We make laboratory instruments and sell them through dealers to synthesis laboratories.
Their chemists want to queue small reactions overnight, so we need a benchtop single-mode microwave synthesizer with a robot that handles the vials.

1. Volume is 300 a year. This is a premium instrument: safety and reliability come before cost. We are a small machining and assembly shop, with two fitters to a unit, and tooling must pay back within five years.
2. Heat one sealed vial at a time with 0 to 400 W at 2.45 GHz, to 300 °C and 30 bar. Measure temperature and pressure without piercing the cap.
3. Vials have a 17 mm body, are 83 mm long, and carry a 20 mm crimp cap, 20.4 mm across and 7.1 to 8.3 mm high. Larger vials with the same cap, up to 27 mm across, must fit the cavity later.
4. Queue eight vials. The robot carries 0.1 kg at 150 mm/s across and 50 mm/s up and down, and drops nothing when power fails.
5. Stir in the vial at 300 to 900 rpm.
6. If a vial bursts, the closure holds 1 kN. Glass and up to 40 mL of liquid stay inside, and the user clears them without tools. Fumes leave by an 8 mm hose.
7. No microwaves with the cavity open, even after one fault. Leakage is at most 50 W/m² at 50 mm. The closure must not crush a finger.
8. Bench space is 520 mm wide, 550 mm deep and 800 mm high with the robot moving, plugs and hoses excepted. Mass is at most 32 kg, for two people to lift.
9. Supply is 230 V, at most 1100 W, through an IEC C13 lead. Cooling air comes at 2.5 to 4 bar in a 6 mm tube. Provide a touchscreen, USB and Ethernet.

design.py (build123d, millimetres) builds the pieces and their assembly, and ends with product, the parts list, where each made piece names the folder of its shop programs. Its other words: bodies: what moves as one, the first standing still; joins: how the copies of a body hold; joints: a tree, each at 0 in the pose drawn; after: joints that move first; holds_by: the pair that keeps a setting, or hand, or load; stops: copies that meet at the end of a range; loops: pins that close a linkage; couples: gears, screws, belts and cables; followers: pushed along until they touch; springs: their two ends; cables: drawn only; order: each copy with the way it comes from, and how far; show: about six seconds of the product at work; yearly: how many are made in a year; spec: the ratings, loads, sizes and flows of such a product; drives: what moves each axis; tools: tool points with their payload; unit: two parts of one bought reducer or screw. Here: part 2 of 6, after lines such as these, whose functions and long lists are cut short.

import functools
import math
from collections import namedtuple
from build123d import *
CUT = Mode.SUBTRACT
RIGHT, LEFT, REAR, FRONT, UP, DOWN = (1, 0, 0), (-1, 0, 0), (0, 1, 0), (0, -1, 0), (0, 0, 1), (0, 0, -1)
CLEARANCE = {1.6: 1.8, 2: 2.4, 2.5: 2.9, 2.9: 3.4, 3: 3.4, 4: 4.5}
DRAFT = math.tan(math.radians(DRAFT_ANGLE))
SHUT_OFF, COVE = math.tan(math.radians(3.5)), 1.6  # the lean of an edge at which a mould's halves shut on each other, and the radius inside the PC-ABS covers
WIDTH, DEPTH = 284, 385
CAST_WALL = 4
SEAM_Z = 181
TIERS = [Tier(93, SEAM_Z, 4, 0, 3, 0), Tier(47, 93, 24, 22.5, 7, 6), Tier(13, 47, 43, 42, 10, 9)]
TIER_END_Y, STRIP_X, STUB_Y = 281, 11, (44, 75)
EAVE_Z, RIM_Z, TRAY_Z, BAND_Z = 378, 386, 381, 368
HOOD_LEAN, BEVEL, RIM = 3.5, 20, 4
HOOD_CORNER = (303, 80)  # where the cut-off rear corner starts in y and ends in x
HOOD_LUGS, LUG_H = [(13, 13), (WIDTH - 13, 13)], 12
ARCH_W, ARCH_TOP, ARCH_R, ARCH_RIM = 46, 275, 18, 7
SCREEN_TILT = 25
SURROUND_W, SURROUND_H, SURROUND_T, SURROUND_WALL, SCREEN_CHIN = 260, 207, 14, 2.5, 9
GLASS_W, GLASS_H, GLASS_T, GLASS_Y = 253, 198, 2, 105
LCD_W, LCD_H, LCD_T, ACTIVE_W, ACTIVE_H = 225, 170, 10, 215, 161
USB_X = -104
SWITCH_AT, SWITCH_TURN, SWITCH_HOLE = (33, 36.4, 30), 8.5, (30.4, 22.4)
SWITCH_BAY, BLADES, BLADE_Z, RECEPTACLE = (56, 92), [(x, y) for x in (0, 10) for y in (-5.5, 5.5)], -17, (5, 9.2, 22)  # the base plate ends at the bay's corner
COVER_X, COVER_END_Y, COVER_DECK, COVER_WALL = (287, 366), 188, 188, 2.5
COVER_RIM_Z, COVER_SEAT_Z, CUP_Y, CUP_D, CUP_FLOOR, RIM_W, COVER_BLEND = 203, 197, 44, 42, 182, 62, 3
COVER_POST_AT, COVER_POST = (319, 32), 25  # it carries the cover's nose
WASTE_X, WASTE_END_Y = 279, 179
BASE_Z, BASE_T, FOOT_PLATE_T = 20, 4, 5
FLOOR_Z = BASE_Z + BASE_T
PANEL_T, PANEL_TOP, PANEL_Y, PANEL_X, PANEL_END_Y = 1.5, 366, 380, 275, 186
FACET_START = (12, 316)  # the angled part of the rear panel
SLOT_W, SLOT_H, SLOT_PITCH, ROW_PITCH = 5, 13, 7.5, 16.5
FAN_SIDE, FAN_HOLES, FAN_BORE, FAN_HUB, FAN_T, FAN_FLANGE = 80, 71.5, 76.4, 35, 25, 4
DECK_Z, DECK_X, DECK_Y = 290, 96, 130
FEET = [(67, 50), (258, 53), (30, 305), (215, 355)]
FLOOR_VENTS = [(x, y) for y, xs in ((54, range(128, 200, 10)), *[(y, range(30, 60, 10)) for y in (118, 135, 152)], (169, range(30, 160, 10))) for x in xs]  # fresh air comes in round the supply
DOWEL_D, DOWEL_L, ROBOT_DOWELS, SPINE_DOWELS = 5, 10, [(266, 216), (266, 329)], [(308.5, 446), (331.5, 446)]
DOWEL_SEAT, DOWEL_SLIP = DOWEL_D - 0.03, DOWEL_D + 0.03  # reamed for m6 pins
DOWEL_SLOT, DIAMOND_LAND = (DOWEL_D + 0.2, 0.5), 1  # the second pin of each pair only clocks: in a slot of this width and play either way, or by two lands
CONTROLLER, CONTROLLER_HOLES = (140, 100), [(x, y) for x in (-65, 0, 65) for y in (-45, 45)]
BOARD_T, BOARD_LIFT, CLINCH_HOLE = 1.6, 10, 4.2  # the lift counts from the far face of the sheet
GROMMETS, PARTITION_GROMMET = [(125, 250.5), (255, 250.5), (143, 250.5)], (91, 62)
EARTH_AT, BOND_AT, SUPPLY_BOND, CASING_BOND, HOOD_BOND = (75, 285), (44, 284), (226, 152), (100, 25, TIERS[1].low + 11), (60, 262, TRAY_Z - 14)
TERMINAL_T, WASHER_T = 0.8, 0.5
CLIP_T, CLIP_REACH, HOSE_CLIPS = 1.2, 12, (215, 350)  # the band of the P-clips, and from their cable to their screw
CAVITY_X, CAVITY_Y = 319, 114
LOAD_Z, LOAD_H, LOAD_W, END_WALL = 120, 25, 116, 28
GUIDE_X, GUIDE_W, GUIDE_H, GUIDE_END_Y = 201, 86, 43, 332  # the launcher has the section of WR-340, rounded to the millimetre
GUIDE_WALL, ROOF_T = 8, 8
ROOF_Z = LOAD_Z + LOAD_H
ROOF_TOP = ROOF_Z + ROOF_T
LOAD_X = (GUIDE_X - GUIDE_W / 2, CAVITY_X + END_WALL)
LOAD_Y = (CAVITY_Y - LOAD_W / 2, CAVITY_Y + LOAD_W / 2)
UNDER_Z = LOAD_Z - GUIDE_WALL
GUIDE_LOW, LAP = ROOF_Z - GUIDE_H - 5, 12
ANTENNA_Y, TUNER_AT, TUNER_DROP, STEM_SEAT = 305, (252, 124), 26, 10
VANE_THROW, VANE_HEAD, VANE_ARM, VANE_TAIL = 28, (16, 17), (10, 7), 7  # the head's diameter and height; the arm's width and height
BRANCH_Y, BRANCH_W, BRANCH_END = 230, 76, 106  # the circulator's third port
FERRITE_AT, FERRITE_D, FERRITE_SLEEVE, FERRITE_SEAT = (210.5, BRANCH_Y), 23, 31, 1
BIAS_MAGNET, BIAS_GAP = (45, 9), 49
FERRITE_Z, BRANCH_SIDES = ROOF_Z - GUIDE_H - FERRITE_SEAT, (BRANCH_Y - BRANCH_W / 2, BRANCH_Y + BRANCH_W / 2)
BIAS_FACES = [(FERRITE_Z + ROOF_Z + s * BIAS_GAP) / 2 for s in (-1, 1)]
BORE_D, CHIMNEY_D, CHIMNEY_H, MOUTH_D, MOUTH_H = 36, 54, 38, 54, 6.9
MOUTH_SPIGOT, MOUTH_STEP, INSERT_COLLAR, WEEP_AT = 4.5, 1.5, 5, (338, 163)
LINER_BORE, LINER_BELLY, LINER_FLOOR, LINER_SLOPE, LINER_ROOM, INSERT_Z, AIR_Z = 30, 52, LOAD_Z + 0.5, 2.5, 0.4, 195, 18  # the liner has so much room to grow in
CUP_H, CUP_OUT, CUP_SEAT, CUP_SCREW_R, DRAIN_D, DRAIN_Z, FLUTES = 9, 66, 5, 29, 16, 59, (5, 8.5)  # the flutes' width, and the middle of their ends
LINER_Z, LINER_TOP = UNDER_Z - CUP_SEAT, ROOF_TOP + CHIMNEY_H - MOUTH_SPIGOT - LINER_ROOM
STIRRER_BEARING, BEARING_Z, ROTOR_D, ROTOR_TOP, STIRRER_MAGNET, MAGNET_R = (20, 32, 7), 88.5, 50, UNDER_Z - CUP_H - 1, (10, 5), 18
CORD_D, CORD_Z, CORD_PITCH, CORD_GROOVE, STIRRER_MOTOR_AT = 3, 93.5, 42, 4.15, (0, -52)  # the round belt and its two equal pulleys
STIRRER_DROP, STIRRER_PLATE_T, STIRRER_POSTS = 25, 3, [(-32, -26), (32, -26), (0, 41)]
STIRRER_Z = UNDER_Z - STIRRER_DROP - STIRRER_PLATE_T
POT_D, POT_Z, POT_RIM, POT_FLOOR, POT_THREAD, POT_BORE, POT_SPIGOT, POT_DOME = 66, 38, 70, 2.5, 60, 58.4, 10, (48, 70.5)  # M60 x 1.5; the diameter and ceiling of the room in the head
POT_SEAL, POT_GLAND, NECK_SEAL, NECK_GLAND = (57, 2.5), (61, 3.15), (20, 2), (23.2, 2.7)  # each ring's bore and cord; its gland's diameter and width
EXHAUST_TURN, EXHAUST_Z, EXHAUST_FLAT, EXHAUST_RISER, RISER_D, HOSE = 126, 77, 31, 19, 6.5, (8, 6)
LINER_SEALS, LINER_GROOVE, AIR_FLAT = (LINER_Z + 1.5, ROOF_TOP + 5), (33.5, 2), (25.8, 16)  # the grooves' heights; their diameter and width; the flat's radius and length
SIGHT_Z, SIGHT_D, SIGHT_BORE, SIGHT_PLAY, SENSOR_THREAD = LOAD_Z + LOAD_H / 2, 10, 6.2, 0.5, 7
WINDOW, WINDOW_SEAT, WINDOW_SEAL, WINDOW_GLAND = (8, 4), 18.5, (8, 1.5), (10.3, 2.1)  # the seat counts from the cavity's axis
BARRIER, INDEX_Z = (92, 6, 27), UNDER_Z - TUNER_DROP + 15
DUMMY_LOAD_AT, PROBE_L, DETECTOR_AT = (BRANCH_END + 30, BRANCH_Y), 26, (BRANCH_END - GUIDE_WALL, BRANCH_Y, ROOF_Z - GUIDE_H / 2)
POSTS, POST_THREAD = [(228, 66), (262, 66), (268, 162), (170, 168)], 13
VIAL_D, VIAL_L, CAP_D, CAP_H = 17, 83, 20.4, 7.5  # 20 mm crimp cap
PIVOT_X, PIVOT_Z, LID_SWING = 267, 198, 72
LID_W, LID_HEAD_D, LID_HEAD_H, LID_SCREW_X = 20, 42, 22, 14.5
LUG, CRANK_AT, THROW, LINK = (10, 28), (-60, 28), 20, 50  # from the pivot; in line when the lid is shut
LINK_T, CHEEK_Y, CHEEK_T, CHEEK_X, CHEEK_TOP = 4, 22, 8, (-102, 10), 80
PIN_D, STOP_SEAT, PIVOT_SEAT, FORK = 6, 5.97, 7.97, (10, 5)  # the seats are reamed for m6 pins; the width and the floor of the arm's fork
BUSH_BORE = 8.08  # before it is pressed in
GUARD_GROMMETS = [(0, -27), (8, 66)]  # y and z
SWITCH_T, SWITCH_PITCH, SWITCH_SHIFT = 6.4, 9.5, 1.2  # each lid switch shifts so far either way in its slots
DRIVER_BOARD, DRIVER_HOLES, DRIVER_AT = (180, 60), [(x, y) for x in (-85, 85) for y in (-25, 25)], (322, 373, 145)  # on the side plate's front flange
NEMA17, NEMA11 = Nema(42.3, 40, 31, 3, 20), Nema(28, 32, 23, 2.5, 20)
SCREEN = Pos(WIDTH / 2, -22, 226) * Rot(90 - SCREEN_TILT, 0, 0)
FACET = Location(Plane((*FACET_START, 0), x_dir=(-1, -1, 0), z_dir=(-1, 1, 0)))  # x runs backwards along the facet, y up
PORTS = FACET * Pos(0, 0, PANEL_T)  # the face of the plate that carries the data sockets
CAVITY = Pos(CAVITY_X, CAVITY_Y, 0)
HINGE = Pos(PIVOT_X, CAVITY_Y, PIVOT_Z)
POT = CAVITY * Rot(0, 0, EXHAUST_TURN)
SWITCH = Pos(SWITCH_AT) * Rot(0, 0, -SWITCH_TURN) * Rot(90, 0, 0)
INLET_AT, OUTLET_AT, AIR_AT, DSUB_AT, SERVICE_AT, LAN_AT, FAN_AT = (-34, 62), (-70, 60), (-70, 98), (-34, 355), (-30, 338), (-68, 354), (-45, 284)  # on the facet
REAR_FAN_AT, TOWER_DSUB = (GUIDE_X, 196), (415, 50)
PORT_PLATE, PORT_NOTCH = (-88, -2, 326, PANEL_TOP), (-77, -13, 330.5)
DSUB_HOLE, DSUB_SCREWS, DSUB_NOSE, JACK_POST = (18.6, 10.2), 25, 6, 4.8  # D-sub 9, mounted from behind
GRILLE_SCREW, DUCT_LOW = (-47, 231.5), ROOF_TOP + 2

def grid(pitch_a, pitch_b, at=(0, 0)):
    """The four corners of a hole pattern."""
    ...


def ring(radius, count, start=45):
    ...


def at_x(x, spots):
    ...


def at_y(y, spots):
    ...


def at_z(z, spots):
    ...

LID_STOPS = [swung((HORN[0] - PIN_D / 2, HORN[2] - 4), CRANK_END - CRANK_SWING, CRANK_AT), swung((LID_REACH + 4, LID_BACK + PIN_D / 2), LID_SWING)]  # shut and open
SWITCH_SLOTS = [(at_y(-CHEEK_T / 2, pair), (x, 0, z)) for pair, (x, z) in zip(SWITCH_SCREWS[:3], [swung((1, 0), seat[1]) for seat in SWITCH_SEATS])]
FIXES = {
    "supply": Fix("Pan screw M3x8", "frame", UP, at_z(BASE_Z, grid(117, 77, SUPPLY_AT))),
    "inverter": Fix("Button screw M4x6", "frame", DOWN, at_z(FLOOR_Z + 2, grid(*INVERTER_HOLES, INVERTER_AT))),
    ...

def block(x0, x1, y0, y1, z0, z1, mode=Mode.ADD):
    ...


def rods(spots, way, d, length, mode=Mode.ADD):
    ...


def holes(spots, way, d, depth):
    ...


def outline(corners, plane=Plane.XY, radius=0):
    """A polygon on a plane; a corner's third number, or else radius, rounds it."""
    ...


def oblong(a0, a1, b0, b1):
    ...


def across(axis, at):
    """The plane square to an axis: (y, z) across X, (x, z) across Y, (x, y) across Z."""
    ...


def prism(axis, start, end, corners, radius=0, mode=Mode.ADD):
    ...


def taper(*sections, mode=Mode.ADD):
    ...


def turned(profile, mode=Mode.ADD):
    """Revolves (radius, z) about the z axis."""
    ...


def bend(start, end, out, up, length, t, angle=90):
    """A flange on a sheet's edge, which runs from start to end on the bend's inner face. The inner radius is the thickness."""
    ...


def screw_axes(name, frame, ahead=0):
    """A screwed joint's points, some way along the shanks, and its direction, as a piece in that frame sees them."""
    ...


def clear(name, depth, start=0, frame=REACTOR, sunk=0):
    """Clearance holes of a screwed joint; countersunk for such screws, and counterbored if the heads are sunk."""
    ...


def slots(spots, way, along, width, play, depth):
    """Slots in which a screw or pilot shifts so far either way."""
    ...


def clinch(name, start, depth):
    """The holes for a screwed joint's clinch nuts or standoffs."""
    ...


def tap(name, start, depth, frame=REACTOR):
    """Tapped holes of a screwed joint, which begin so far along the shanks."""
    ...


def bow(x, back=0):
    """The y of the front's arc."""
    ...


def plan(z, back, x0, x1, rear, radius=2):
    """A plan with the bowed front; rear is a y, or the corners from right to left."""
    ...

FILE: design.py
def hood_plan(z, inset, side=0):
    lean = inset + HOOD_LEAN * (min(z, EAVE_Z) - SEAM_Z) / (EAVE_Z - SEAM_Z)
    left, right, rear, slant = lean + side, WIDTH - lean - side, DEPTH - lean, HOOD_CORNER[0] - lean * math.sqrt(2)
    return plan(z, lean, left, right, [(right, rear), (rear - slant, rear), (left, left + slant)])


def before_screen(depth, x0=-WIDTH, x1=WIDTH):
    """Takes off all that lies ahead of a plane, so deep behind the screen."""
    with Locations(SCREEN):
        block(x0, x1, -60, 300, -depth, 200, CUT)


def arch(x, grow, low=SEAM_Z - 20):
    half = ARCH_W / 2 + grow
    return outline([(CAVITY_Y - half, low), (CAVITY_Y + half, low), (CAVITY_Y + half, ARCH_TOP + grow, ARCH_R + grow), (CAVITY_Y - half, ARCH_TOP + grow, ARCH_R + grow)], across("X", x))


@functools.cache
def hood_skin():
    side = (WIDTH - SURROUND_W) / 2
    with BuildPart() as horn:  # it closes the surround's back above the roof
        prism("X", side, WIDTH - side, [(50, EAVE_Z - 4), (85, EAVE_Z - 4), (82, 406, 2), (50, 410)])
    with BuildPart() as brow:  # the rim of the lid's arch, which flares at its top
        taper(arch(WIDTH - 4, ARCH_RIM + 2, SEAM_Z), arch(WIDTH + 10, ARCH_RIM - 2, SEAM_Z))
        prism("Y", 0, 200, [(WIDTH + 2.5, SEAM_Z - 1), (WIDTH + 2.5, 238), (WIDTH + 9, 268), (WIDTH + 7, 290), (320, 290), (320, SEAM_Z - 1)], mode=CUT)
    with BuildPart() as skin:
        taper(hood_plan(SEAM_Z, 0), hood_plan(EAVE_Z, 0), hood_plan(RIM_Z, 0, BEVEL - HOOD_LEAN))
        taper(hood_plan(TRAY_Z, RIM + 1, BEVEL - HOOD_LEAN), hood_plan(RIM_Z + 1, RIM, BEVEL - HOOD_LEAN), mode=CUT)
        add(horn.part)
        before_screen(SURROUND_T)
        for s in (-1, 1):  # the shoulders beside the surround, with their bevels
            x = s * SURROUND_W / 2
            shoulder = [(x, -SURROUND_T + 1), (x, -SURROUND_T - 5), (x + s * 6, -SURROUND_T - 5), (x + s * 14, -SURROUND_T - 11), (x + s * 14, -SURROUND_T + 1)]
            extrude(outline(shoulder, Plane(SCREEN * Location(across("Y", -40)))), amount=-300, dir=(SCREEN * Pos(FRONT)).position - SCREEN.position, mode=CUT)
        add(brow.part)
        with Locations((WIDTH / 2 + USB_X, bow(WIDTH / 2 + USB_X) - 42, 216)):
            Sphere(49, mode=CUT)  # the scoop under the USB port
    return skin.part


@functools.cache
def hood_room():
    with BuildPart() as room:
        taper(hood_plan(SEAM_Z - 1, CAST_WALL), hood_plan(EAVE_Z - 3, CAST_WALL), hood_plan(TRAY_Z - CAST_WALL, CAST_WALL + 0.01, 4))
        before_screen(SURROUND_T + CAST_WALL)
        for s in (-1, 1):
            before_screen(SURROUND_T + 5 + CAST_WALL, s * (SURROUND_W / 2 - CAST_WALL), s * WIDTH)
            before_screen(SURROUND_T + 11.5, s * (SURROUND_W / 2 + 5), s * WIDTH)
            groove = [(WIDTH / 2 + s * (WIDTH / 2 - x), z) for x, z in ((8, EAVE_Z - 2.5), (BEVEL + 2, EAVE_Z - 2.5), (BEVEL + 0.5, TRAY_Z + 0.3), (BEVEL - 1.5, TRAY_Z + 0.3))]
            prism("Y", 86, DEPTH - 12 if s > 0 else HOOD_CORNER[0] - 8, groove)  # it keeps the wall even under the roof's rim
        with Locations((WIDTH / 2 + USB_X, bow(WIDTH / 2 + USB_X) - 42, 216)):
            Sphere(49 + CAST_WALL, mode=CUT)
    return room.part


def corner_lugs(low):
    for x, y in HOOD_LUGS:
        wall = 2 if x < WIDTH / 2 else WIDTH - 2
        prism("Z", low, low + LUG_H, [(wall, 2.5), (x + math.copysign(4.5, x - wall), 2.5), (x + math.copysign(4.5, x - wall), y + 4.5, 4), (wall, y + 4.5)], 1.5)


def hood_casting():
    with BuildPart() as window:  # behind the screen
        with Locations(SCREEN):
            block(-110, 110, 22, 200, -SURROUND_T - 30, 0)
            block(CAST_WALL - SURROUND_W / 2, SURROUND_W / 2 - CAST_WALL, 165, 200, -SURROUND_T - 30, 0)
        prism("X", 0, WIDTH, [(81, TRAY_Z - 8), (78.2, 403), (60, 405), (60, 440), (140, 440), (140, TRAY_Z - 8)], mode=CUT)
    with BuildPart() as hood:
        add(hood_skin())
        add(hood_room(), mode=CUT)
        add(window.part, mode=CUT)
        block(-5, PANEL_X + 1, HOOD_CORNER[0] - 3, DEPTH + 5, SEAM_Z - 1, BAND_Z, CUT)  # the rear panel shows here
        extrude(arch(WIDTH - 12, 0), amount=30, dir=RIGHT, mode=CUT)
        for x, _, z in FIXES["hood"].spots:
            block(x - 5, x + 5, PANEL_Y - PANEL_T - 10, PANEL_Y - PANEL_T, z - 5, TRAY_Z - 1)
        corner_lugs(SEAM_Z)
        rods([HOOD_BOND], UP, 9, TRAY_Z - 1 - HOOD_BOND[2])  # for the earth lead
    return hood.part


def make_hood():
    with BuildPart() as hood:
        add(hood_casting())
        tap("hood front", LUG_H, 10)
        tap("hood bond", TERMINAL_T + WASHER_T, 9.5)
        tap("hood", PANEL_T, 10)
        clear("surround", CAST_WALL)
    return hood.part


@functools.cache
def casing_body(wall=0):
    """The three tiers; with wall, the room inside them."""
    with BuildPart() as body:
        for tier in TIERS:
            low, high = tier.low + (wall if tier is not TIERS[-1] else -wall), tier.high + wall
            taper(*[plan(z, front + wall, side + wall, WIDTH - side - wall, TIER_END_Y - wall) for z, front, side in ((low, tier.front_low, tier.side_low), (high, tier.front_high, tier.side_high))])
    return body.part


def on_facet(u, depth):
    return tuple((FACET * Pos(-u, 0, -depth)).position)[:2]


def casing_casting():
    bay_x, bay_y = SWITCH_BAY
    with BuildPart() as casing:
        add(casing_body())
        add(casing_body(CAST_WALL), mode=CUT)
        block(STRIP_X + CAST_WALL, WIDTH + 1, STUB_Y[1], DEPTH, 0, 200, CUT)
        block(WIDTH - 20, WIDTH + 1, STUB_Y[0], DEPTH, TIERS[0].low + CAST_WALL + 1, 200, CUT)
        strip = [(STRIP_X, TIER_END_Y - 2), (STRIP_X + CAST_WALL, TIER_END_Y - 2)]
        prism("Z", BASE_Z, SEAM_Z, [*strip, (STRIP_X + CAST_WALL, 313), (STRIP_X, 313)])
        prism("Z", FLOOR_Z + 5, SEAM_Z, [(STRIP_X + 1, 302), (STRIP_X + CAST_WALL, 302), (STRIP_X + CAST_WALL, 309.8), on_facet(11, 6.5), on_facet(11, PANEL_T), on_facet(-1.5, PANEL_T)])  # the post for the rear panel
        for x, y, z in FIXES["casing"].spots:  # lugs under the base plate
            prism("Z", z, BASE_Z, oblong(TIERS[2].side_low + 1, x + 7, y - 7, y + 7) if x < 50 else oblong(x - 7, x + 7, bow(x, TIERS[2].front_low + 2), y + 7), 2)
        corner_lugs(SEAM_Z - LUG_H)
        prism("Z", TIERS[2].low, TIERS[2].low + CAST_WALL, [(12, bow(12, 46)), (bay_x, bow(bay_x, 46)), (bay_x, bay_y + 3, 3), (12, bay_y + 3)])  # a floor under the rocker
        with Locations(CASING_BOND):  # a boss for the earth lead
            Cone(5.3, 5, 8, align=(Align.CENTER, Align.CENTER, Align.MAX))
        with Locations(SWITCH):  # a flat seat, 3 thick, for the rocker
            block(-18, 18, -14.5, 14.5, -3.5, 0)
            block(-17, 17, -13, 13, -8, -3, CUT)
            block(-14.4, 14.4, -10.4, 10.4, -8, 3, CUT)  # as cast; it is broached to size
    return casing.part


def make_lower_casing():
    with BuildPart() as casing:
        add(casing_casting())
        with Locations(SWITCH):
            Box(*SWITCH_HOLE, 8, mode=CUT)
        clear("hood front", LUG_H)
        holes(at_z(TIERS[0].low, HOOD_LUGS), UP, 8.5, CAST_WALL)  # these screws and their key pass here
        tap("casing bond", TERMINAL_T + WASHER_T, 7.5)
        clear("casing", BASE_Z - TIERS[2].low)
        tap("casing rear", PANEL_T, 10)
    return casing.part


def surround_section(z, s):
    return outline(oblong(-SURROUND_W / 2 + s, SURROUND_W / 2 - s, s - SCREEN_CHIN, SURROUND_H - s), across("Z", z), max(5 - s, 1.5))


def surround_body(inset=0, past=0):
    """The surround's outside; with inset, what lies so far within it."""
    slope, under = math.tan(math.radians(SCREEN_TILT)), inset / math.cos(math.radians(SCREEN_TILT))
    with BuildPart() as body:
        taper(surround_section(-SURROUND_T - past, inset), surround_section(-(GLASS_T + inset) * bool(inset), inset + 0.6))
        if inset:
            fillet(body.faces().sort_by(Axis.Z)[-1].edges(), COVE)
        wall = inset + 0.6 - SCREEN_CHIN
        foot = [(-20, -16), (wall - 2, -16), (wall, wall * slope - under, COVE)] if inset else [(-20, -20 * slope)]
        prism("X", -WIDTH, WIDTH, [*foot, (20, 20 * slope - under), (-20, 20)], mode=CUT)  # the chin's face stands upright
        if not inset:
            fillet(body.faces().sort_by(Axis.Z)[-1].edges().filter_by(lambda e: e.center().Y > 1), 1)
            prism("Z", -GLASS_T, 1, oblong(-GLASS_W / 2 - 0.3, GLASS_W / 2 + 0.3, GLASS_Y - GLASS_H / 2 - 0.3, GLASS_Y + GLASS_H / 2 + 0.3), 3.3, CUT)
    return body.part


def make_screen_surround():
    with BuildPart() as hood_front:
        taper(hood_plan(SEAM_Z, -0.9), hood_plan(EAVE_Z, -0.9))
    with BuildPart() as skirt:  # at the lower corners the walls reach back to the hood's bowed front
        taper(surround_section(-SURROUND_T, 0), surround_section(-SURROUND_T - 15, 0.2))
        taper(surround_section(-SURROUND_T, SURROUND_WALL), surround_section(-SURROUND_T - 15, SURROUND_WALL - 0.2), mode=CUT)
        block(-65, 65, -20, 0, -40, 0, CUT)
        block(-WIDTH, WIDTH, 12, WIDTH, -40, 0, CUT)
        add(SCREEN.inverse() * hood_front.part, mode=CUT)
    with BuildPart() as surround:
        add(surround_body())
        add(surround_body(SURROUND_WALL, 1), mode=CUT)
        add(skirt.part)
        prism("Z", -6, 0, oblong(-LCD_W / 2 - 1, LCD_W / 2 + 1, GLASS_Y - LCD_H / 2 - 1, GLASS_Y + LCD_H / 2 + 1), 2, CUT)
        with Locations(*[(x, y, -SURROUND_T) for x, y, _ in FIXES["surround"].spots]):
            Cone(3, 3.2, SURROUND_T - GLASS_T - 1, align=(Align.CENTER, Align.CENTER, Align.MIN))
        holes(*screw_axes("surround", SCREEN, CAST_WALL), 2.3, 10)
        prism("Y", -SCREEN_CHIN - 1, 5 - SCREEN_CHIN, [(USB_X - 7.7, -SURROUND_T - 16), (USB_X + 7.7, -SURROUND_T - 16), (USB_X + 7.3, -SURROUND_T + 7.2), (USB_X - 7.3, -SURROUND_T + 7.2)], mode=CUT)
    return surround.part


def cover_body(inset=0, past=0):
    """The cavity cover's outside with its cup and rim; with inset, what lies so far within it. Its left side is open."""
    low, left = TIERS[0].low + 0.5 - past, COVER_X[0] - 5
    rim = lambda z, s: outline([(left, CAVITY_Y - RIM_W / 2 + s), (CAVITY_X + 36 - s, CAVITY_Y - RIM_W / 2 + s, 20 - s), (CAVITY_X + 36 - s, CAVITY_Y + RIM_W / 2 - s, 20 - s), (left, CAVITY_Y + RIM_W / 2 - s)], across("Z", z))
    with BuildPart() as cup:  # the insert is parked in it
        turned([(0, COVER_DECK - 1), (CUP_D / 2 + 5, COVER_DECK - 1), (CUP_D / 2 + 5, COVER_DECK), (CUP_D / 2 + 0.8, COVER_DECK, COVER_BLEND), (CUP_D / 2, COVER_RIM_Z, 1), (0, COVER_RIM_Z)])
    with BuildPart() as body:
        taper(*[plan(z, 2 + s, left, COVER_X[1] - s, COVER_END_Y - s) for z, s in ((low, inset - DRAFT * past), (COVER_DECK - inset, inset + 1))])
        if not inset:
            fillet(body.faces().sort_by(Axis.Z)[-1].edges(), 1.2)
        taper(rim(COVER_DECK - 4, inset - 3.5), rim(COVER_RIM_Z - inset, inset - 1) if not inset else rim(COVER_SEAT_Z - inset, inset - 2))
        if not inset:
            loft([rim(COVER_DECK + COVER_BLEND * up, -2.4 - COVER_BLEND * out).face() for out, up in ((1, 0), (0.4, 0.35), (0, 1))])  # the blend at the rim's foot
            taper(rim(COVER_SEAT_Z, 3), rim(COVER_RIM_Z + 1, 2), mode=CUT)
            add(Pos(CAVITY_X, CUP_Y) * cup.part)
        with Locations((CAVITY_X, CUP_Y, CUP_FLOOR - inset)):
            Cone(CUP_D / 2 - 3.4 + inset, CUP_D / 2 - 2.8 + inset, COVER_RIM_Z - CUP_FLOOR + inset, align=(Align.CENTER, Align.CENTER, Align.MIN), mode=CUT)
    return body.part


def cover_side():
    """All that lies left of the cover's open side."""
    with BuildPart() as side:
        prism("Y", -40, 240, [(200, 80), (COVER_X[0] + 1.2, 80), (COVER_X[0] - 0.2, 206), (COVER_X[0] - 0.2, 240), (200, 240)])
    return side.part


def make_cavity_cover():
    with BuildPart() as cover:
        add(cover_body())
        add(cover_body(COVER_WALL, 1), mode=CUT)
        add(cover_side(), mode=CUT)
        holes([(CAVITY_X, CAVITY_Y, COVER_DECK)], UP, MOUTH_D + 0.6, 10)
        with Locations((*COVER_POST_AT, ROOF_TOP + COVER_POST)):  # a pad on the post, with a peg in its bore
            Cone(2.6, 2.8, CUP_FLOOR - COVER_WALL - ROOF_TOP - COVER_POST + 0.5, align=(Align.CENTER, Align.CENTER, Align.MIN))
            Cone(0.8, 1.2, 3, align=(Align.CENTER, Align.CENTER, Align.MAX))
    return cover.part


def waste_body(inset=0, past=0):
    """The waste tray's two tiers; with inset, what lies so far within them, above the floor."""
    middle, low = TIERS[1], TIERS[2]
    with BuildPart() as body:
        taper(*[plan(z, front + inset, WASTE_X + inset + lean, COVER_X[1] - side - inset, WASTE_END_Y - inset - lean)
                for z, front, side, lean in ((FLOOR_Z + inset if inset else low.low, low.front_low, low.side_low, 1.5), (low.high + inset + 1, low.front_high, low.side_high, 1))])
        taper(*[plan(z, front + inset, WASTE_X - 5, COVER_X[1] - side + 1 - inset, WASTE_END_Y - inset - lean)
                for z, front, side, lean in ((middle.low + inset, middle.front_low, middle.side_low, 0.8), (middle.high - 0.5 + past, middle.front_high, middle.side_high, 0))])
        if not inset:  # a skirt round the base plate's tongue
            taper(*[plan(z, low.front_low + s, WASTE_X - 5, COVER_X[1] - low.side_low - s, WASTE_END_Y - 1.5 - s) for z, s in ((low.low - 1, 2), (FLOOR_Z, 2.3))], mode=CUT)
    return body.part


def waste_side():
    """What the tray leaves free: it is low on the left, to pass the catch pot."""
    with BuildPart() as side:
        prism("Y", -20, 220, [(200, 36 - (COVER_X[0] - 200) * DRAFT), (COVER_X[0], 36), (COVER_X[0] + 1, 100), (200, 100)])
    return side.part


def make_waste_tray():
    with BuildPart() as tray:
        add(waste_body())
        add(waste_body(COVER_WALL, 1), mode=CUT)
        add(waste_side(), mode=CUT)
    return tray.part


# ---------------------------------------------------------------- chassis


def make_base_plate():
    left, inner = STRIP_X + CAST_WALL + 1.5, TIERS[2].front_low + CAST_WALL + 1.5
    corners = [(left, SWITCH_BAY[1]), SWITCH_BAY, (SWITCH_BAY[0], bow(SWITCH_BAY[0], inner)), (WIDTH / 2, bow(WIDTH / 2, inner)), (268, bow(268, inner)), (268, STUB_Y[1] + 2), (282, STUB_Y[1] + 2), (282, bow(282, inner - 2)), (353, bow(353, inner - 2)), (353, WASTE_END_Y - 4.2),
               (PANEL_X, WASTE_END_Y - 4.2), (PANEL_X, PANEL_Y), on_facet(90.5, 0), on_facet(5, 0)]
    with BuildPart() as plate:
        prism("Z", BASE_Z, FLOOR_Z, corners, 2)
        holes(at_z(BASE_Z, FEET), UP, 6, BASE_T)
        for name in ("supply", "post foot", "panel"):
            clear(name, BASE_T)
        holes(at_z(BASE_Z, [EARTH_AT, BOND_AT, SUPPLY_BOND]), UP, 4, BASE_T)
        holes(at_z(BASE_Z, ROBOT_DOWELS[:1]), UP, DOWEL_SLIP, BASE_T)
        add(slots(at_z(BASE_Z, ROBOT_DOWELS[1:]), UP, REAR, *DOWEL_SLOT, BASE_T), mode=CUT)
        with Locations(*at_z(BASE_Z, FLOOR_VENTS)):
            Box(SLOT_W, SLOT_H, 4 * BASE_T, mode=CUT)
        for name, start in (("partition", PANEL_T), ("inverter", 2), ("contactors", 4), ("valve", 2), ("casing", BASE_Z - TIERS[2].low), ("robot", FOOT_PLATE_T)):
            tap(name, start, BASE_T)
    return plate.part


def grille(centre, columns, rows):
    return [(centre[0] + SLOT_PITCH * (i - (columns - 1) / 2), centre[1] + ROW_PITCH * (j - (rows - 1) / 2)) for i in range(columns) for j in range(rows)]


def fan_grille(centre):
    return [spot for spot in grille(centre, 10, 5) if abs(spot[0] - centre[0]) < 27 or abs(spot[1] - centre[1]) < 20]


def make_rear_panel():
    t, low = PANEL_T, FLOOR_Z + 2 * PANEL_T
    corner, back = FACET_START[0] + PANEL_Y - FACET_START[1], 2 * t * math.tan(math.radians(22.5))
    x0, x1, y = corner + back, PANEL_X - 2 * t, PANEL_Y - t
    with BuildPart() as panel:
        block(x0, x1, y, PANEL_Y, low, PANEL_TOP)
        bend((x0, y, low), (x0, y, PANEL_TOP), LEFT, FRONT, (corner - FACET_START[0]) * math.sqrt(2) - back, t, 45)
        bend((x1, y, low), (x1, y, PANEL_TOP), RIGHT, FRONT, y - t - PANEL_END_Y, t)
        bend((90, y, low), (260, y, low), DOWN, FRONT, 15, t)
        bend((PANEL_X - t, PANEL_END_Y + 4, low), (PANEL_X - t, 356, low), DOWN, LEFT, 15, t)
        inner = on_facet(0, t)  # this flange closes the gap to the hood against fingers
        bend((*inner, SEAM_Z + 2), (*inner, PANEL_TOP), Vector(-1, -1).normalized(), Vector(1, -1).normalized(), 18, t, 45)
        clinch("panel", BASE_T, t)
        clinch("port plate", t, t)
        for name in ("facet fan", "rear fan", "duct", "duct floor", "facet ties", "rear ties", "deck rear", "deck side", "casing rear", "hood"):
            clear(name, t)
        clear("hose clips", t, 2 * CLIP_T)
        with Locations(FACET * Pos(AIR_AT)):
            Cylinder(6.1, 4 * t, mode=CUT)
        with Locations(FACET):
            block(*PORT_NOTCH, PANEL_TOP + 1, -2 * t, t, CUT)
        for spot, size in ((INLET_AT, (27.5, 32)), (OUTLET_AT, (20, 27))):  # IEC C14, breaker
            with Locations(FACET * Pos(spot)):
                Box(*size, 4 * t, mode=CUT)
        side_slots = [FACET * Pos(spot) for spot in fan_grille(FAN_AT) + grille((FAN_AT[0] - 2, 182), 9, 7) if math.dist(spot, GRILLE_SCREW) > 1]
        rear_slots = [Location(across("Y", PANEL_Y)) * Pos(spot) for spot in fan_grille(REAR_FAN_AT)]
        with Locations(*side_slots, *rear_slots):
            Box(SLOT_W, SLOT_H, 4 * t, mode=CUT)
    return panel.part


def make_partition():
    """It keeps fingers from the mains parts when the waste tray is out, and stands on the base plate all along."""
    t, x, low, top = PANEL_T, PANEL_X - PANEL_T, FLOOR_Z + 2 * PANEL_T, UNDER_Z - 0.3
    front, step, flange, rear = STUB_Y[0] + 2, TIERS[0].low + CAST_WALL + 3, (STUB_Y[1] + 2, 154), PANEL_END_Y - 1
    with BuildPart() as partition:
        prism("X", x, PANEL_X, [(flange[0], low), (flange[1] + t, low), (flange[1] + t, FLOOR_Z), (rear, FLOOR_Z), (rear, top), (front, top), (front, step), (flange[0], step)])
        bend((x, flange[0], low), (x, flange[1], low), DOWN, LEFT, 15, t)
        holes(at_x(x, [PARTITION_GROMMET]), RIGHT, 14, t)
        clear("partition", t)
    return partition.part


def make_port_plate():
    with BuildPart() as plate:
        prism("Z", -PANEL_T, 0, oblong(*PORT_PLATE), 1.5)
        for spot, size in ((LAN_AT, (15, 14.5)), (DSUB_AT, DSUB_HOLE), (SERVICE_AT, DSUB_HOLE)):  # RJ45, D-sub 9
            with Locations(spot):
                Box(*size, 4 * PANEL_T, mode=CUT)
        holes(at_z(0, [(u + s * DSUB_SCREWS / 2, z) for u, z in (DSUB_AT, SERVICE_AT) for s in (-1, 1)]), DOWN, 3.2, PANEL_T)
        clear("port plate", PANEL_T, frame=PORTS)
    return plate.part


def make_fan_duct():
    """With its floor it leads all of the fan's air between the magnetron's fins."""
    t, half, y0, y1 = PANEL_T, FAN_SIDE / 2 + 2, ANTENNA_Y + 40.5, PANEL_Y - 3 * PANEL_T
    top, low = REAR_FAN_AT[1] + half, DUCT_LOW
    with BuildPart() as duct:
        block(GUIDE_X - half + t, GUIDE_X + half - t, y0 + 2 * t, y1, top, top + t)
        bend((GUIDE_X - half + 2 * t, y0 + 2 * t, top), (GUIDE_X + half - 2 * t, y0 + 2 * t, top), FRONT, DOWN, 26, t)
        for s in (-1, 1):
            bend((GUIDE_X + s * (half - t), y0 + 2 * t, top), (GUIDE_X + s * (half - t), y1, top), (s, 0, 0), DOWN, top - t - low, t)
            bend((GUIDE_X + s * (half + t), y1, low + 9), (GUIDE_X + s * (half + t), y1, top - 8), REAR, (s, 0, 0), 15, t)
        block(GUIDE_X + half - 1, GUIDE_X + half + t + 1, y0, y0 + 8, low, low + 6, CUT)  # for the fan's leads
        clinch("duct", t, t)
    return duct.part


def make_duct_floor():
    t, half, y1, top = PANEL_T, FAN_SIDE / 2 + 2 + PANEL_T, PANEL_Y - 3 * PANEL_T, DUCT_LOW - 0.3
    with BuildPart() as floor:
        block(GUIDE_X - half, GUIDE_X + half, ANTENNA_Y + 38, y1, top - t, top)
        bend((GUIDE_X - half, y1, top - t), (GUIDE_X + half, y1, top - t), REAR, DOWN, 16, t)
        clinch("duct floor", t, t)
    return floor.part


def make_board_deck():
    t = PANEL_T
    x1, y1 = PANEL_X - 3 * t, PANEL_Y - 3 * t
    with BuildPart() as deck:
        prism("Z", DECK_Z, DECK_Z + t, [(DECK_X, DECK_Y, 4), (x1, DECK_Y, 4), (x1, y1), (DECK_X, y1)])
        bend((DECK_X, y1, DECK_Z), (x1 - 4, y1, DECK_Z), REAR, DOWN, 15, t)
        bend((x1, PANEL_END_Y + 2, DECK_Z), (x1, y1 - 4, DECK_Z), RIGHT, DOWN, 15, t)
        holes(at_z(DECK_Z, GROMMETS), UP, 14, t)
        for name, start in (("deck rear", t), ("deck side", t), ("computer", 2), ("controller", BOARD_T + BOARD_LIFT - t)):
            clinch(name, start, t)
    return deck.part


def circuit_board(size, mounting_holes):
    with BuildPart() as board:
        prism("Z", 0, BOARD_T, oblong(-size[0] / 2, size[0] / 2, -size[1] / 2, size[1] / 2))
        holes(at_z(0, mounting_holes), UP, 3.2, BOARD_T)
    return board.part


def make_process_board():
    return circuit_board(CONTROLLER, CONTROLLER_HOLES)


def make_driver_board():
    return circuit_board(DRIVER_BOARD, DRIVER_HOLES)


# ---------------------------------------------------------------- microwave parts


def load_outline(grow):
    """The load section's plan with its mitred corner, from the rear left."""
    x0, x1, y0, y1 = LOAD_X[0] - grow, LOAD_X[1] + grow, LOAD_Y[0] - grow, LOAD_Y[1] + grow
    return [(x0, y1), (x0, 130 - grow * 0.35), (218 - grow * 0.5, y0), (x1, y0), (x1, y1)]

def make_applicator():
    with BuildPart() as applicator:
        prism("Z", UNDER_Z, ROOF_Z, load_outline(GUIDE_WALL), 2)
        feed = [(GUIDE_X + GUIDE_W / 2, LOAD_Y[1], 0), (GUIDE_X + GUIDE_W / 2, 200, 0), (LOAD_X[0], 200, 0)]
        prism("Z", LOAD_Z, ROOF_Z, load_outline(0)[1:] + feed, 7.5, CUT)
        holes([(CAVITY_X, CAVITY_Y, UNDER_Z)], UP, BORE_D, GUIDE_WALL)
        with Locations((CAVITY_X, CAVITY_Y, LOAD_Z)):  # a lead-in for the liner's seal
            Cone(BORE_D / 2, BORE_D / 2 + 0.6, 0.6, align=(Align.CENTER, Align.CENTER, Align.MAX), mode=CUT)
        holes([(*TUNER_AT, UNDER_Z)], UP, 8.5, GUIDE_WALL)  # far below cut-off, as only PTFE passes it
        holes([(CAVITY_X, LOAD_Y[0], SIGHT_Z)], FRONT, 12, GUIDE_WALL)  # M12 for the infrared sensor
        clear("tuner motor", 5, sunk=3)
        clear("post head", GUIDE_WALL)
        holes([(*WEEP_AT, UNDER_Z)], UP, 3.4, GUIDE_WALL)  # a leak drips into the waste tray
        holes([(CAVITY_X + x, CAVITY_Y + y, UNDER_Z) for x, y in STIRRER_POSTS[::2]], UP, 4, GUIDE_WALL)
        holes([(CAVITY_X + STIRRER_POSTS[1][0], CAVITY_Y + STIRRER_POSTS[1][1], UNDER_Z)], UP, 4, 12)  # this one lies under the wall
        tap("cup", CUP_H, GUIDE_WALL)
        tap("lap", 10, GUIDE_WALL)
        tap("roof", ROOF_T, 13)
    return applicator.part


def barrier_plan(play):
    x0, x1, y0 = GUIDE_X - BARRIER[0] / 2 + play, GUIDE_X + BARRIER[0] / 2 - play, LOAD_Y[1] + GUIDE_WALL
    return outline([(x0, y0), (x1, y0), (x1, y0 + BARRIER[1] - play, 3), (x0, y0 + BARRIER[1] - play, 3)], across("Z", ROOF_Z))


def make_guide_barrier():
    """Microwaves pass it; it keeps vapour from the magnetron's antenna when the liner is out or damaged."""
    with BuildPart() as barrier:
        extrude(barrier_plan(0.05), amount=BARRIER[2], dir=DOWN)
    return barrier.part


def guide_outline(grow, front):
    """The guide's plan with its branch, from the front right."""
    left, right, end, (near, far) = LOAD_X[0] - grow, GUIDE_X + GUIDE_W / 2 + grow, BRANCH_END - grow, BRANCH_SIDES
    return [(right, front), (right, GUIDE_END_Y + grow), (left, GUIDE_END_Y + grow), (left, far + grow, 7.5 if grow else 1), (end, far + grow), (end, near - grow), *[(left, near - grow, 7.5)] * bool(grow)]


def make_waveguide():
    """With the ferrite post its T is a circulator: the magnetron's wave goes on to the vial, and what comes back turns into the branch, to the dummy load."""
    half, y0 = GUIDE_W / 2, LOAD_Y[1] + GUIDE_WALL
    with BuildPart() as guide:
        prism("Z", GUIDE_LOW, ROOF_Z, [*guide_outline(GUIDE_WALL, y0 - LAP), (LOAD_X[0] - GUIDE_WALL, y0 - LAP)], 2)
        block(0, WIDTH, y0 - LAP, y0, UNDER_Z, ROOF_Z, CUT)  # what is left laps under the applicator, and closes the joint for microwaves
        holes([(*POSTS[3], GUIDE_LOW)], UP, 16, UNDER_Z - GUIDE_LOW)
        clear("lap", 10, sunk=UNDER_Z - 10 - GUIDE_LOW)
        block(GUIDE_X - half, GUIDE_X + half, y0, y0 + 40, LOAD_Z, ROOF_Z, CUT)  # the step up to the load section
        prism("Z", ROOF_Z - GUIDE_H, ROOF_Z, guide_outline(0, BRANCH_SIDES[0]), 9.5, CUT)
        extrude(barrier_plan(0), amount=BARRIER[2], dir=DOWN, mode=CUT)
        holes([(*FERRITE_AT, FERRITE_Z)], UP, FERRITE_SLEEVE + 0.1, FERRITE_SEAT)
        holes([(*FERRITE_AT, BIAS_FACES[0])], DOWN, BIAS_MAGNET[0] + 0.4, BIAS_MAGNET[1])
        holes([DETECTOR_AT], RIGHT, 12, GUIDE_WALL)  # M12
        tap("waveguide", ROOF_T, 13)
        tap("magnetron", ROOF_T + 2, 13)
    return guide.part


def make_ferrite_sleeve():
    """It centres the ferrite post, and matches it to the guide."""
    with BuildPart() as sleeve:
        turned(oblong(FERRITE_D / 2 + 0.05, FERRITE_SLEEVE / 2, 0, ROOF_Z - FERRITE_Z - 0.3))
    return sleeve.part


def make_applicator_roof():
    """It is faced, and lies bright on the faced walls."""
    (x, y), (_, *mitre, front_right, rear_right) = COVER_POST_AT, load_outline(GUIDE_WALL + 2)
    corner, *guide = guide_outline(GUIDE_WALL + 2, rear_right[1])
    nose = [(x - 8, front_right[1], 7.5), (x - 8, y - 8), (x + 8, y - 8), (x + 8, front_right[1], 7.5)]
    with BuildPart() as roof:
        prism("Z", ROOF_Z, ROOF_TOP, [*mitre, *nose, front_right, rear_right, (*corner, 7.5), *guide], 4)
        holes([(CAVITY_X, CAVITY_Y, ROOF_Z)], UP, BORE_D + 0.6, ROOF_T)
        holes([(GUIDE_X, ANTENNA_Y, ROOF_Z)], UP, 24, ROOF_T)
        holes([(*DUMMY_LOAD_AT, ROOF_Z)], UP, 12, ROOF_T)  # M12
        holes([(*FERRITE_AT, BIAS_FACES[1])], UP, BIAS_MAGNET[0] + 0.4, BIAS_MAGNET[1])
        holes(at_z(ROOF_Z, [COVER_POST_AT]), UP, 3, ROOF_T)
        for name, start in (("roof", 0), ("waveguide", 0), ("magnetron", 2), ("cheeks", 0)):
            clear(name, ROOF_T, start)
        tap("chimney", 5, ROOF_T)
    return roof.part


def make_post():
    length = UNDER_Z - FLOOR_Z
    with BuildPart() as post:
        turned([(0, 0), (4.5, 0), (5, 0.5), (5, length - 0.5), (4.5, length), (0, length)])
        holes([(0, 0, 0)], UP, 4, POST_THREAD)
        holes([(0, 0, length)], DOWN, 4, POST_THREAD)
    return post.part


def make_chimney():
    """A tube below cut-off, which lets the vial in and no microwaves out."""
    r = BORE_D / 2
    with BuildPart() as chimney:
        turned([(r, 0.6), (r + 0.6, 0), (36, 0), (36, 5), (CHIMNEY_D / 2, 5), (CHIMNEY_D / 2, CHIMNEY_H), (r + 0.5, CHIMNEY_H), (r, CHIMNEY_H - 0.5)])
        clear("chimney", 5, frame=CAVITY * Pos(0, 0, ROOF_TOP))
        tap("mouth", MOUTH_H, 10, CAVITY * Pos(0, 0, ROOF_TOP))
        block(-CHIMNEY_D / 2, CHIMNEY_D / 2, AIR_FLAT[0], CHIMNEY_D / 2, AIR_Z - AIR_FLAT[1] / 2, AIR_Z + AIR_FLAT[1] / 2, CUT)  # the fitting's gasket seals on this flat
        holes([(0, AIR_FLAT[0], AIR_Z)], FRONT, 5, 9)  # M5 for the cooling air
        tap("liner key", 0, 10, CAVITY * Pos(0, 0, ROOF_TOP))
    return chimney.part


def make_mouth_ring():
    """Its step carries the insert, and with it the lid's load."""
    seat = COVER_SEAT_Z - COVER_WALL - ROOF_TOP - CHIMNEY_H  # the cavity cover lies on this shoulder
    step, pilot = MOUTH_STEP - MOUTH_SPIGOT, BORE_D / 2 - 0.04
    with BuildPart() as mouth:
        turned([(15.9, step), (15, step), (15, -MOUTH_SPIGOT), (pilot - 0.4, -MOUTH_SPIGOT), (pilot, 0.4 - MOUTH_SPIGOT), (pilot, 0), (29.5, 0),
                (29.5, seat), (MOUTH_D / 2, seat), (MOUTH_D / 2, MOUTH_H - 0.5), (MOUTH_D / 2 - 0.5, MOUTH_H), (16.2, MOUTH_H), (15.9, MOUTH_H - 0.3)])
        clear("mouth", MOUTH_H, frame=CAVITY * Pos(0, 0, ROOF_TOP + CHIMNEY_H))
    return mouth.part


def make_containment_cup():
    """It seals on the liner's foot. Cooling air, spills and broken glass drop straight down its neck into the catch pot; the stirrer turns dry round the neck."""
    r, bore, neck, low, shoulder = CUP_OUT / 2, BORE_D / 2, STIRRER_BEARING[0] / 2 - 0.01, UNDER_Z - CUP_H, BEARING_Z + STIRRER_BEARING[2]
    funnel = FLUTES[1] + FLUTES[0] / 2 + 0.2
    with BuildPart() as cup:
        turned([(DRAIN_D / 2, DRAIN_Z), (neck - 0.6, DRAIN_Z), (neck, DRAIN_Z + 2), (neck, shoulder), (11.3, shoulder), (11.3, low), (r, low), (r, UNDER_Z),
                (bore + 0.4, UNDER_Z), (bore, UNDER_Z - 0.8), (bore, LINER_Z), (funnel, LINER_Z), (DRAIN_D / 2, LINER_Z + DRAIN_D / 2 - funnel)])
        clear("cup", CUP_H, frame=CAVITY)
    return cup.part


def make_pot_head():
    """The catch pot screws onto it. Only gas turns back up from the neck's end to its exhaust port."""
    r, thread, low, (dome, ceiling), (gland, depth) = POT_D / 2, POT_THREAD / 2, POT_RIM - POT_SPIGOT, POT_DOME, NECK_GLAND
    bore = NECK_SEAL[0] / 2 + 0.1
    with BuildPart() as head:
        turned([(dome / 2, low), (thread - 1, low), (thread, low + 1), *grooved(thread, (POT_SEAL[0], POT_RIM - POT_GLAND[1], POT_GLAND[1]))[:3], (r, POT_RIM), (r, STIRRER_Z),
                (gland / 2, STIRRER_Z), (gland / 2, STIRRER_Z - depth), (bore, STIRRER_Z - depth), (bore, ceiling), (dome / 2, ceiling)])
        block(EXHAUST_FLAT, r, -r, r, POT_RIM, STIRRER_Z, CUT)  # the fitting's gasket seals on this flat
        holes([(EXHAUST_FLAT, 0, EXHAUST_Z)], LEFT, 10, EXHAUST_FLAT - EXHAUST_RISER + 3)  # M10 x 1
        holes([(EXHAUST_RISER, 0, ceiling)], UP, RISER_D, EXHAUST_Z - ceiling)
        tap("pot head", STIRRER_PLATE_T, 10, POT)
    return head.part


def make_catch_pot():
    """With the waste tray out it is unscrewed by hand, and the cavity is brushed through from the mouth."""
    r, thread, mouth, land = POT_D / 2, POT_THREAD / 2, POT_GLAND[0] / 2, POT_RIM - POT_GLAND[1] - 0.3
    bore, end = POT_BORE / 2, POT_RIM - POT_SPIGOT - 2
    with BuildPart() as pot:
        turned([(0, POT_Z), (r - 1, POT_Z), (r, POT_Z + 1), (r, POT_RIM), (mouth + 0.4, POT_RIM), (mouth, POT_RIM - 0.7), (mouth, land), (thread, land), (thread, end), (bore, end), (bore, POT_Z + POT_FLOOR), (0, POT_Z + POT_FLOOR)])
    return pot.part


def make_stirrer_plate():
    """It hangs under the applicator, and carries the stirrer's motor and the catch pot."""
    t, front, rear = STIRRER_PLATE_T, STIRRER_MOTOR_AT[1] - 17, STIRRER_POSTS[2][1] + 7
    half = [(17, front), (37, -32), (37, -20), (POT_D / 2, 0), (POT_D / 2, 14), (7, rear)]
    with BuildPart() as plate:
        prism("Z", STIRRER_Z, STIRRER_Z + t, half + [(-x, y) for x, y in half[::-1]], 3)
        holes([(0, 0, STIRRER_Z)], UP, NECK_SEAL[0] + 0.4, t)  # its rim closes the gland of the neck's O-ring
        holes([(*STIRRER_MOTOR_AT, STIRRER_Z)], UP, 22.3, t)
        for name in ("stirrer motor", "stirrer plate", "pot head"):
            clear(name, t, frame=CAVITY)
    return plate.part


def cord_groove():
    """The corners of a groove for the round belt, with its lower rim."""
    return grooved(CORD_PITCH / 2 + 1, (CORD_PITCH - CORD_D, CORD_Z - CORD_GROOVE / 2, CORD_GROOVE))


def make_stirrer_rotor():
    """A ring on a ball bearing, with one magnet north up and one south up."""
    seat, shoulder, r, groove = STIRRER_BEARING[1] / 2 - 0.01, BEARING_Z + STIRRER_BEARING[2], ROTOR_D / 2, cord_groove()
    with BuildPart() as rotor:
        turned([(seat, BEARING_Z), (groove[0][0], BEARING_Z), *groove[:3], (r, groove[2][1]), (r, ROTOR_TOP), (12, ROTOR_TOP), (12, shoulder + 0.4), (seat - 1.5, shoulder + 0.4), (seat - 1.5, shoulder), (seat, shoulder)])
        holes(at_z(ROTOR_TOP, ring(MAGNET_R, 2, 90)), DOWN, STIRRER_MAGNET[0] + 0.1, STIRRER_MAGNET[1])
    return rotor.part


def make_stirrer_pulley():
    rim, top = CORD_PITCH / 2 + 1, STIRRER_Z + NEMA11.shaft
    with BuildPart() as pulley:
        turned([(2.5, CORD_Z - 3.5), (rim, CORD_Z - 3.5), *cord_groove(), (rim, CORD_Z + 3.5), (7, CORD_Z + 3.5), (7, top), (2.5, top)])
        holes([(7, 0, CORD_Z + 7)], LEFT, 3, 6)
    return pulley.part


def make_liner():
    """Its belly stands a burst where no metal backs it. The hole in its floor is the seat of the largest vial, and the air passes that in four flutes. One O-ring seals in the chimney and one in the cup."""
    r, bore, belly, jet, (root, width) = BORE_D / 2 - 0.1, LINER_BORE / 2, LINER_BELLY / 2, ROOF_TOP + AIR_Z, LINER_GROOVE
    (lower, upper), (gland, gland_w), shoulder = [grooved(r, (root, z, width)) for z in LINER_SEALS], WINDOW_GLAND, ROOF_Z - LINER_ROOM
    with BuildPart() as liner:
        turned([(DRAIN_D / 2, LINER_Z), (r, LINER_Z), *lower, (r, LOAD_Z), (belly, LOAD_Z), (belly, shoulder), (r, shoulder), *upper, (r, LINER_TOP), (bore, LINER_TOP), (bore, LINER_FLOOR + LINER_SLOPE), (DRAIN_D / 2, LINER_FLOOR)])
        for way in (RIGHT, REAR):
            add(slots([(0, 0, LINER_Z)], UP, way, *FLUTES, LINER_FLOOR + LINER_SLOPE - LINER_Z), mode=CUT)
        holes([(14, 0, jet)], RIGHT, 3.2, 5)  # for the screw that keeps its holes in line
        holes([(0, -14, SIGHT_Z)], FRONT, SIGHT_BORE, 5)
        holes([(0, -WINDOW_SEAT, SIGHT_Z)], FRONT, WINDOW[0] + 0.1, WINDOW[1])
        holes([(0, gland_w - WINDOW_SEAT - WINDOW[1], SIGHT_Z)], FRONT, gland, 8)  # the O-ring seals on the window's rim, whatever the sight tube's length
        holes([(0, 14, jet)], REAR, 3.5, 5)  # the air jet
    return liner.part


def make_sight_tube():
    """The infrared sensor looks through it. It backs the window and its O-ring, and has end play to grow in."""
    length, r = LOAD_W / 2 + GUIDE_WALL - SENSOR_THREAD - WINDOW_SEAT - WINDOW[1] - SIGHT_PLAY, SIGHT_D / 2
    with BuildPart() as tube:
        turned([(SIGHT_BORE / 2, 0), (r - 0.2, 0), (r, 0.2), (r, length), (SIGHT_BORE / 2, length)])
    return tube.part


def make_cavity_insert():
    """It holds the small vials by their caps. Its collar is as wide as a cap, so that the gripper can park it in the cover's cup when a large vial runs in the bare liner."""
    seat, collar = ROOF_TOP + CHIMNEY_H - MOUTH_SPIGOT + MOUTH_STEP - INSERT_Z, CAP_D / 2
    with BuildPart() as insert:
        turned([(8.8, -18), (13.3, -18), (14.8, -16), (14.8, seat), (15.7, seat), (15.7, -INSERT_COLLAR), (collar, -INSERT_COLLAR), (collar, 0), (9.2, 0), (8.8, -0.4)])
    return insert.part


def make_tuner_housing():
    """It holds the motor so low that its steel shaft stays out of the field."""
    with BuildPart() as housing:
        turned([(11.1, 0), (20, 0), (20, TUNER_DROP), (11.1, TUNER_DROP)])
        holes(at_z(0, grid(NEMA11.holes, NEMA11.holes)), UP, CLEARANCE[2.5], TUNER_DROP)
        holes([(-10, 0, INDEX_Z - UNDER_Z + TUNER_DROP)], LEFT, 5, 11)  # M5 for the index sensor
    return housing.part


def make_tuner_stem():
    shoulder = SIGHT_Z - VANE_ARM[1] / 2 - (UNDER_Z - TUNER_DROP + STEM_SEAT)
    top = shoulder + VANE_ARM[1] + 1
    with BuildPart() as stem:
        turned([(2.5, 0), (10, 0), (10, 15), (4, 15), (4, shoulder), (2.975, shoulder), (2.975, top - 0.4), (2.6, top), (0, top), (0, STEM_SEAT), (2.5, STEM_SEAT)])
        holes([(10, 0, 5)], LEFT, 4, 9)
        holes([(-1, 0, shoulder + VANE_ARM[1] / 2)], LEFT, 3.1, 3)  # for the vane's screw
    return stem.part


def make_deflector():
    """Its flat arm lies square to the field, and hardly reflects. The head is a capacitive slug: the tuner swings it through the standing wave, or parks it by the rear wall, where the field is weak."""
    (d, height), (width, t) = VANE_HEAD, VANE_ARM
    with BuildPart() as vane:
        neck = VANE_THROW - d / 2
        prism("Z", -t / 2, t / 2, [(-VANE_TAIL, -width / 2, 3), (neck - 6, -width / 2), (VANE_THROW - 1.5, 0.2 - d / 2), (VANE_THROW - 1.5, d / 2 - 0.2), (neck - 6, width / 2), (-VANE_TAIL, width / 2, 3)])
        rods([(VANE_THROW, 0, -height / 2)], UP, d, height)
        holes([(0, 0, -t / 2)], UP, 6, t)
        holes([(-VANE_TAIL, 0, 0)], RIGHT, 3, 6)
    return vane.part


# ---------------------------------------------------------------- lid


def make_lid_cheek():
    x0, x1, low = *CHEEK_X, ROOF_TOP - PIVOT_Z
    with BuildPart() as cheek:
        prism("Y", -CHEEK_T / 2, CHEEK_T / 2, [(x0, low), (x1, low), (x1, CHEEK_TOP, 3), (x0, CHEEK_TOP, 3)])
        holes(at_y(-CHEEK_T / 2, [(0, 0), CRANK_AT]), REAR, 14, CHEEK_T)
        frame = HINGE * Pos(0, CHEEK_Y + CHEEK_T / 2, 0)
        clear("lid motor", CHEEK_T, frame=frame)
        for name in ("guard top", "guard back", "guard strip"):
            tap(name, PANEL_T, 9, frame)
        for spots, way in SWITCH_SLOTS:
            add(slots(spots, REAR, way, CLEARANCE[2], SWITCH_SHIFT, CHEEK_T), mode=CUT)
        holes(at_y(-CHEEK_T / 2, LID_STOPS), REAR, STOP_SEAT, CHEEK_T)
        tap("cheeks", ROOF_T, 17, frame)
    return cheek.part


def make_lid_guard():
    """With the cheeks it makes a closed niche of the arch, so that no finger gets past the lid to the mains parts."""
    t, (x0, x1), half = PANEL_T, CHEEK_X, CHEEK_Y + CHEEK_T - 0.3
    with BuildPart() as guard:
        block(x0 + t, x1 - 1, -half, half, CHEEK_TOP, CHEEK_TOP + t)
        bend((x0 + t, -half, CHEEK_TOP), (x0 + t, half, CHEEK_TOP), LEFT, DOWN, CHEEK_TOP - t + PIVOT_Z - ROOF_TOP - 1, t)
        holes(at_x(x0, GUARD_GROMMETS), LEFT, 14, t)
        for name in ("guard top", "guard back"):
            clear(name, t, frame=HINGE)
    return guard.part


def make_guard_strip():
    """It closes the gap under the hood when the cavity cover is off."""
    with BuildPart() as strip:
        prism("X", CHEEK_X[1], CHEEK_X[1] + PANEL_T, oblong(STUB_Y[0] + 2 - CAVITY_Y, PANEL_END_Y - 10 - CAVITY_Y, ROOF_TOP + 0.5 - PIVOT_Z, SEAM_Z - 1 - PIVOT_Z), 2)
        clear("guard strip", PANEL_T, frame=HINGE)
    return strip.part


def make_lid_bush():
    """Its bore leaves a running fit on the 8 mm pivot or shaft once it is pressed into its cheek. It is greased at assembly."""
    collar, bore = CHEEK_Y - LID_W / 2 - 0.25, BUSH_BORE / 2
    with BuildPart() as bush:
        turned([(bore, -collar), (5.7, -collar), (6, 0.3 - collar), (6, -1.5), (9, -1.5), (9, 0), (7.02, 0), (7.02, 6), (6.6, 6.5), (bore, 6.5)])
    return bush.part
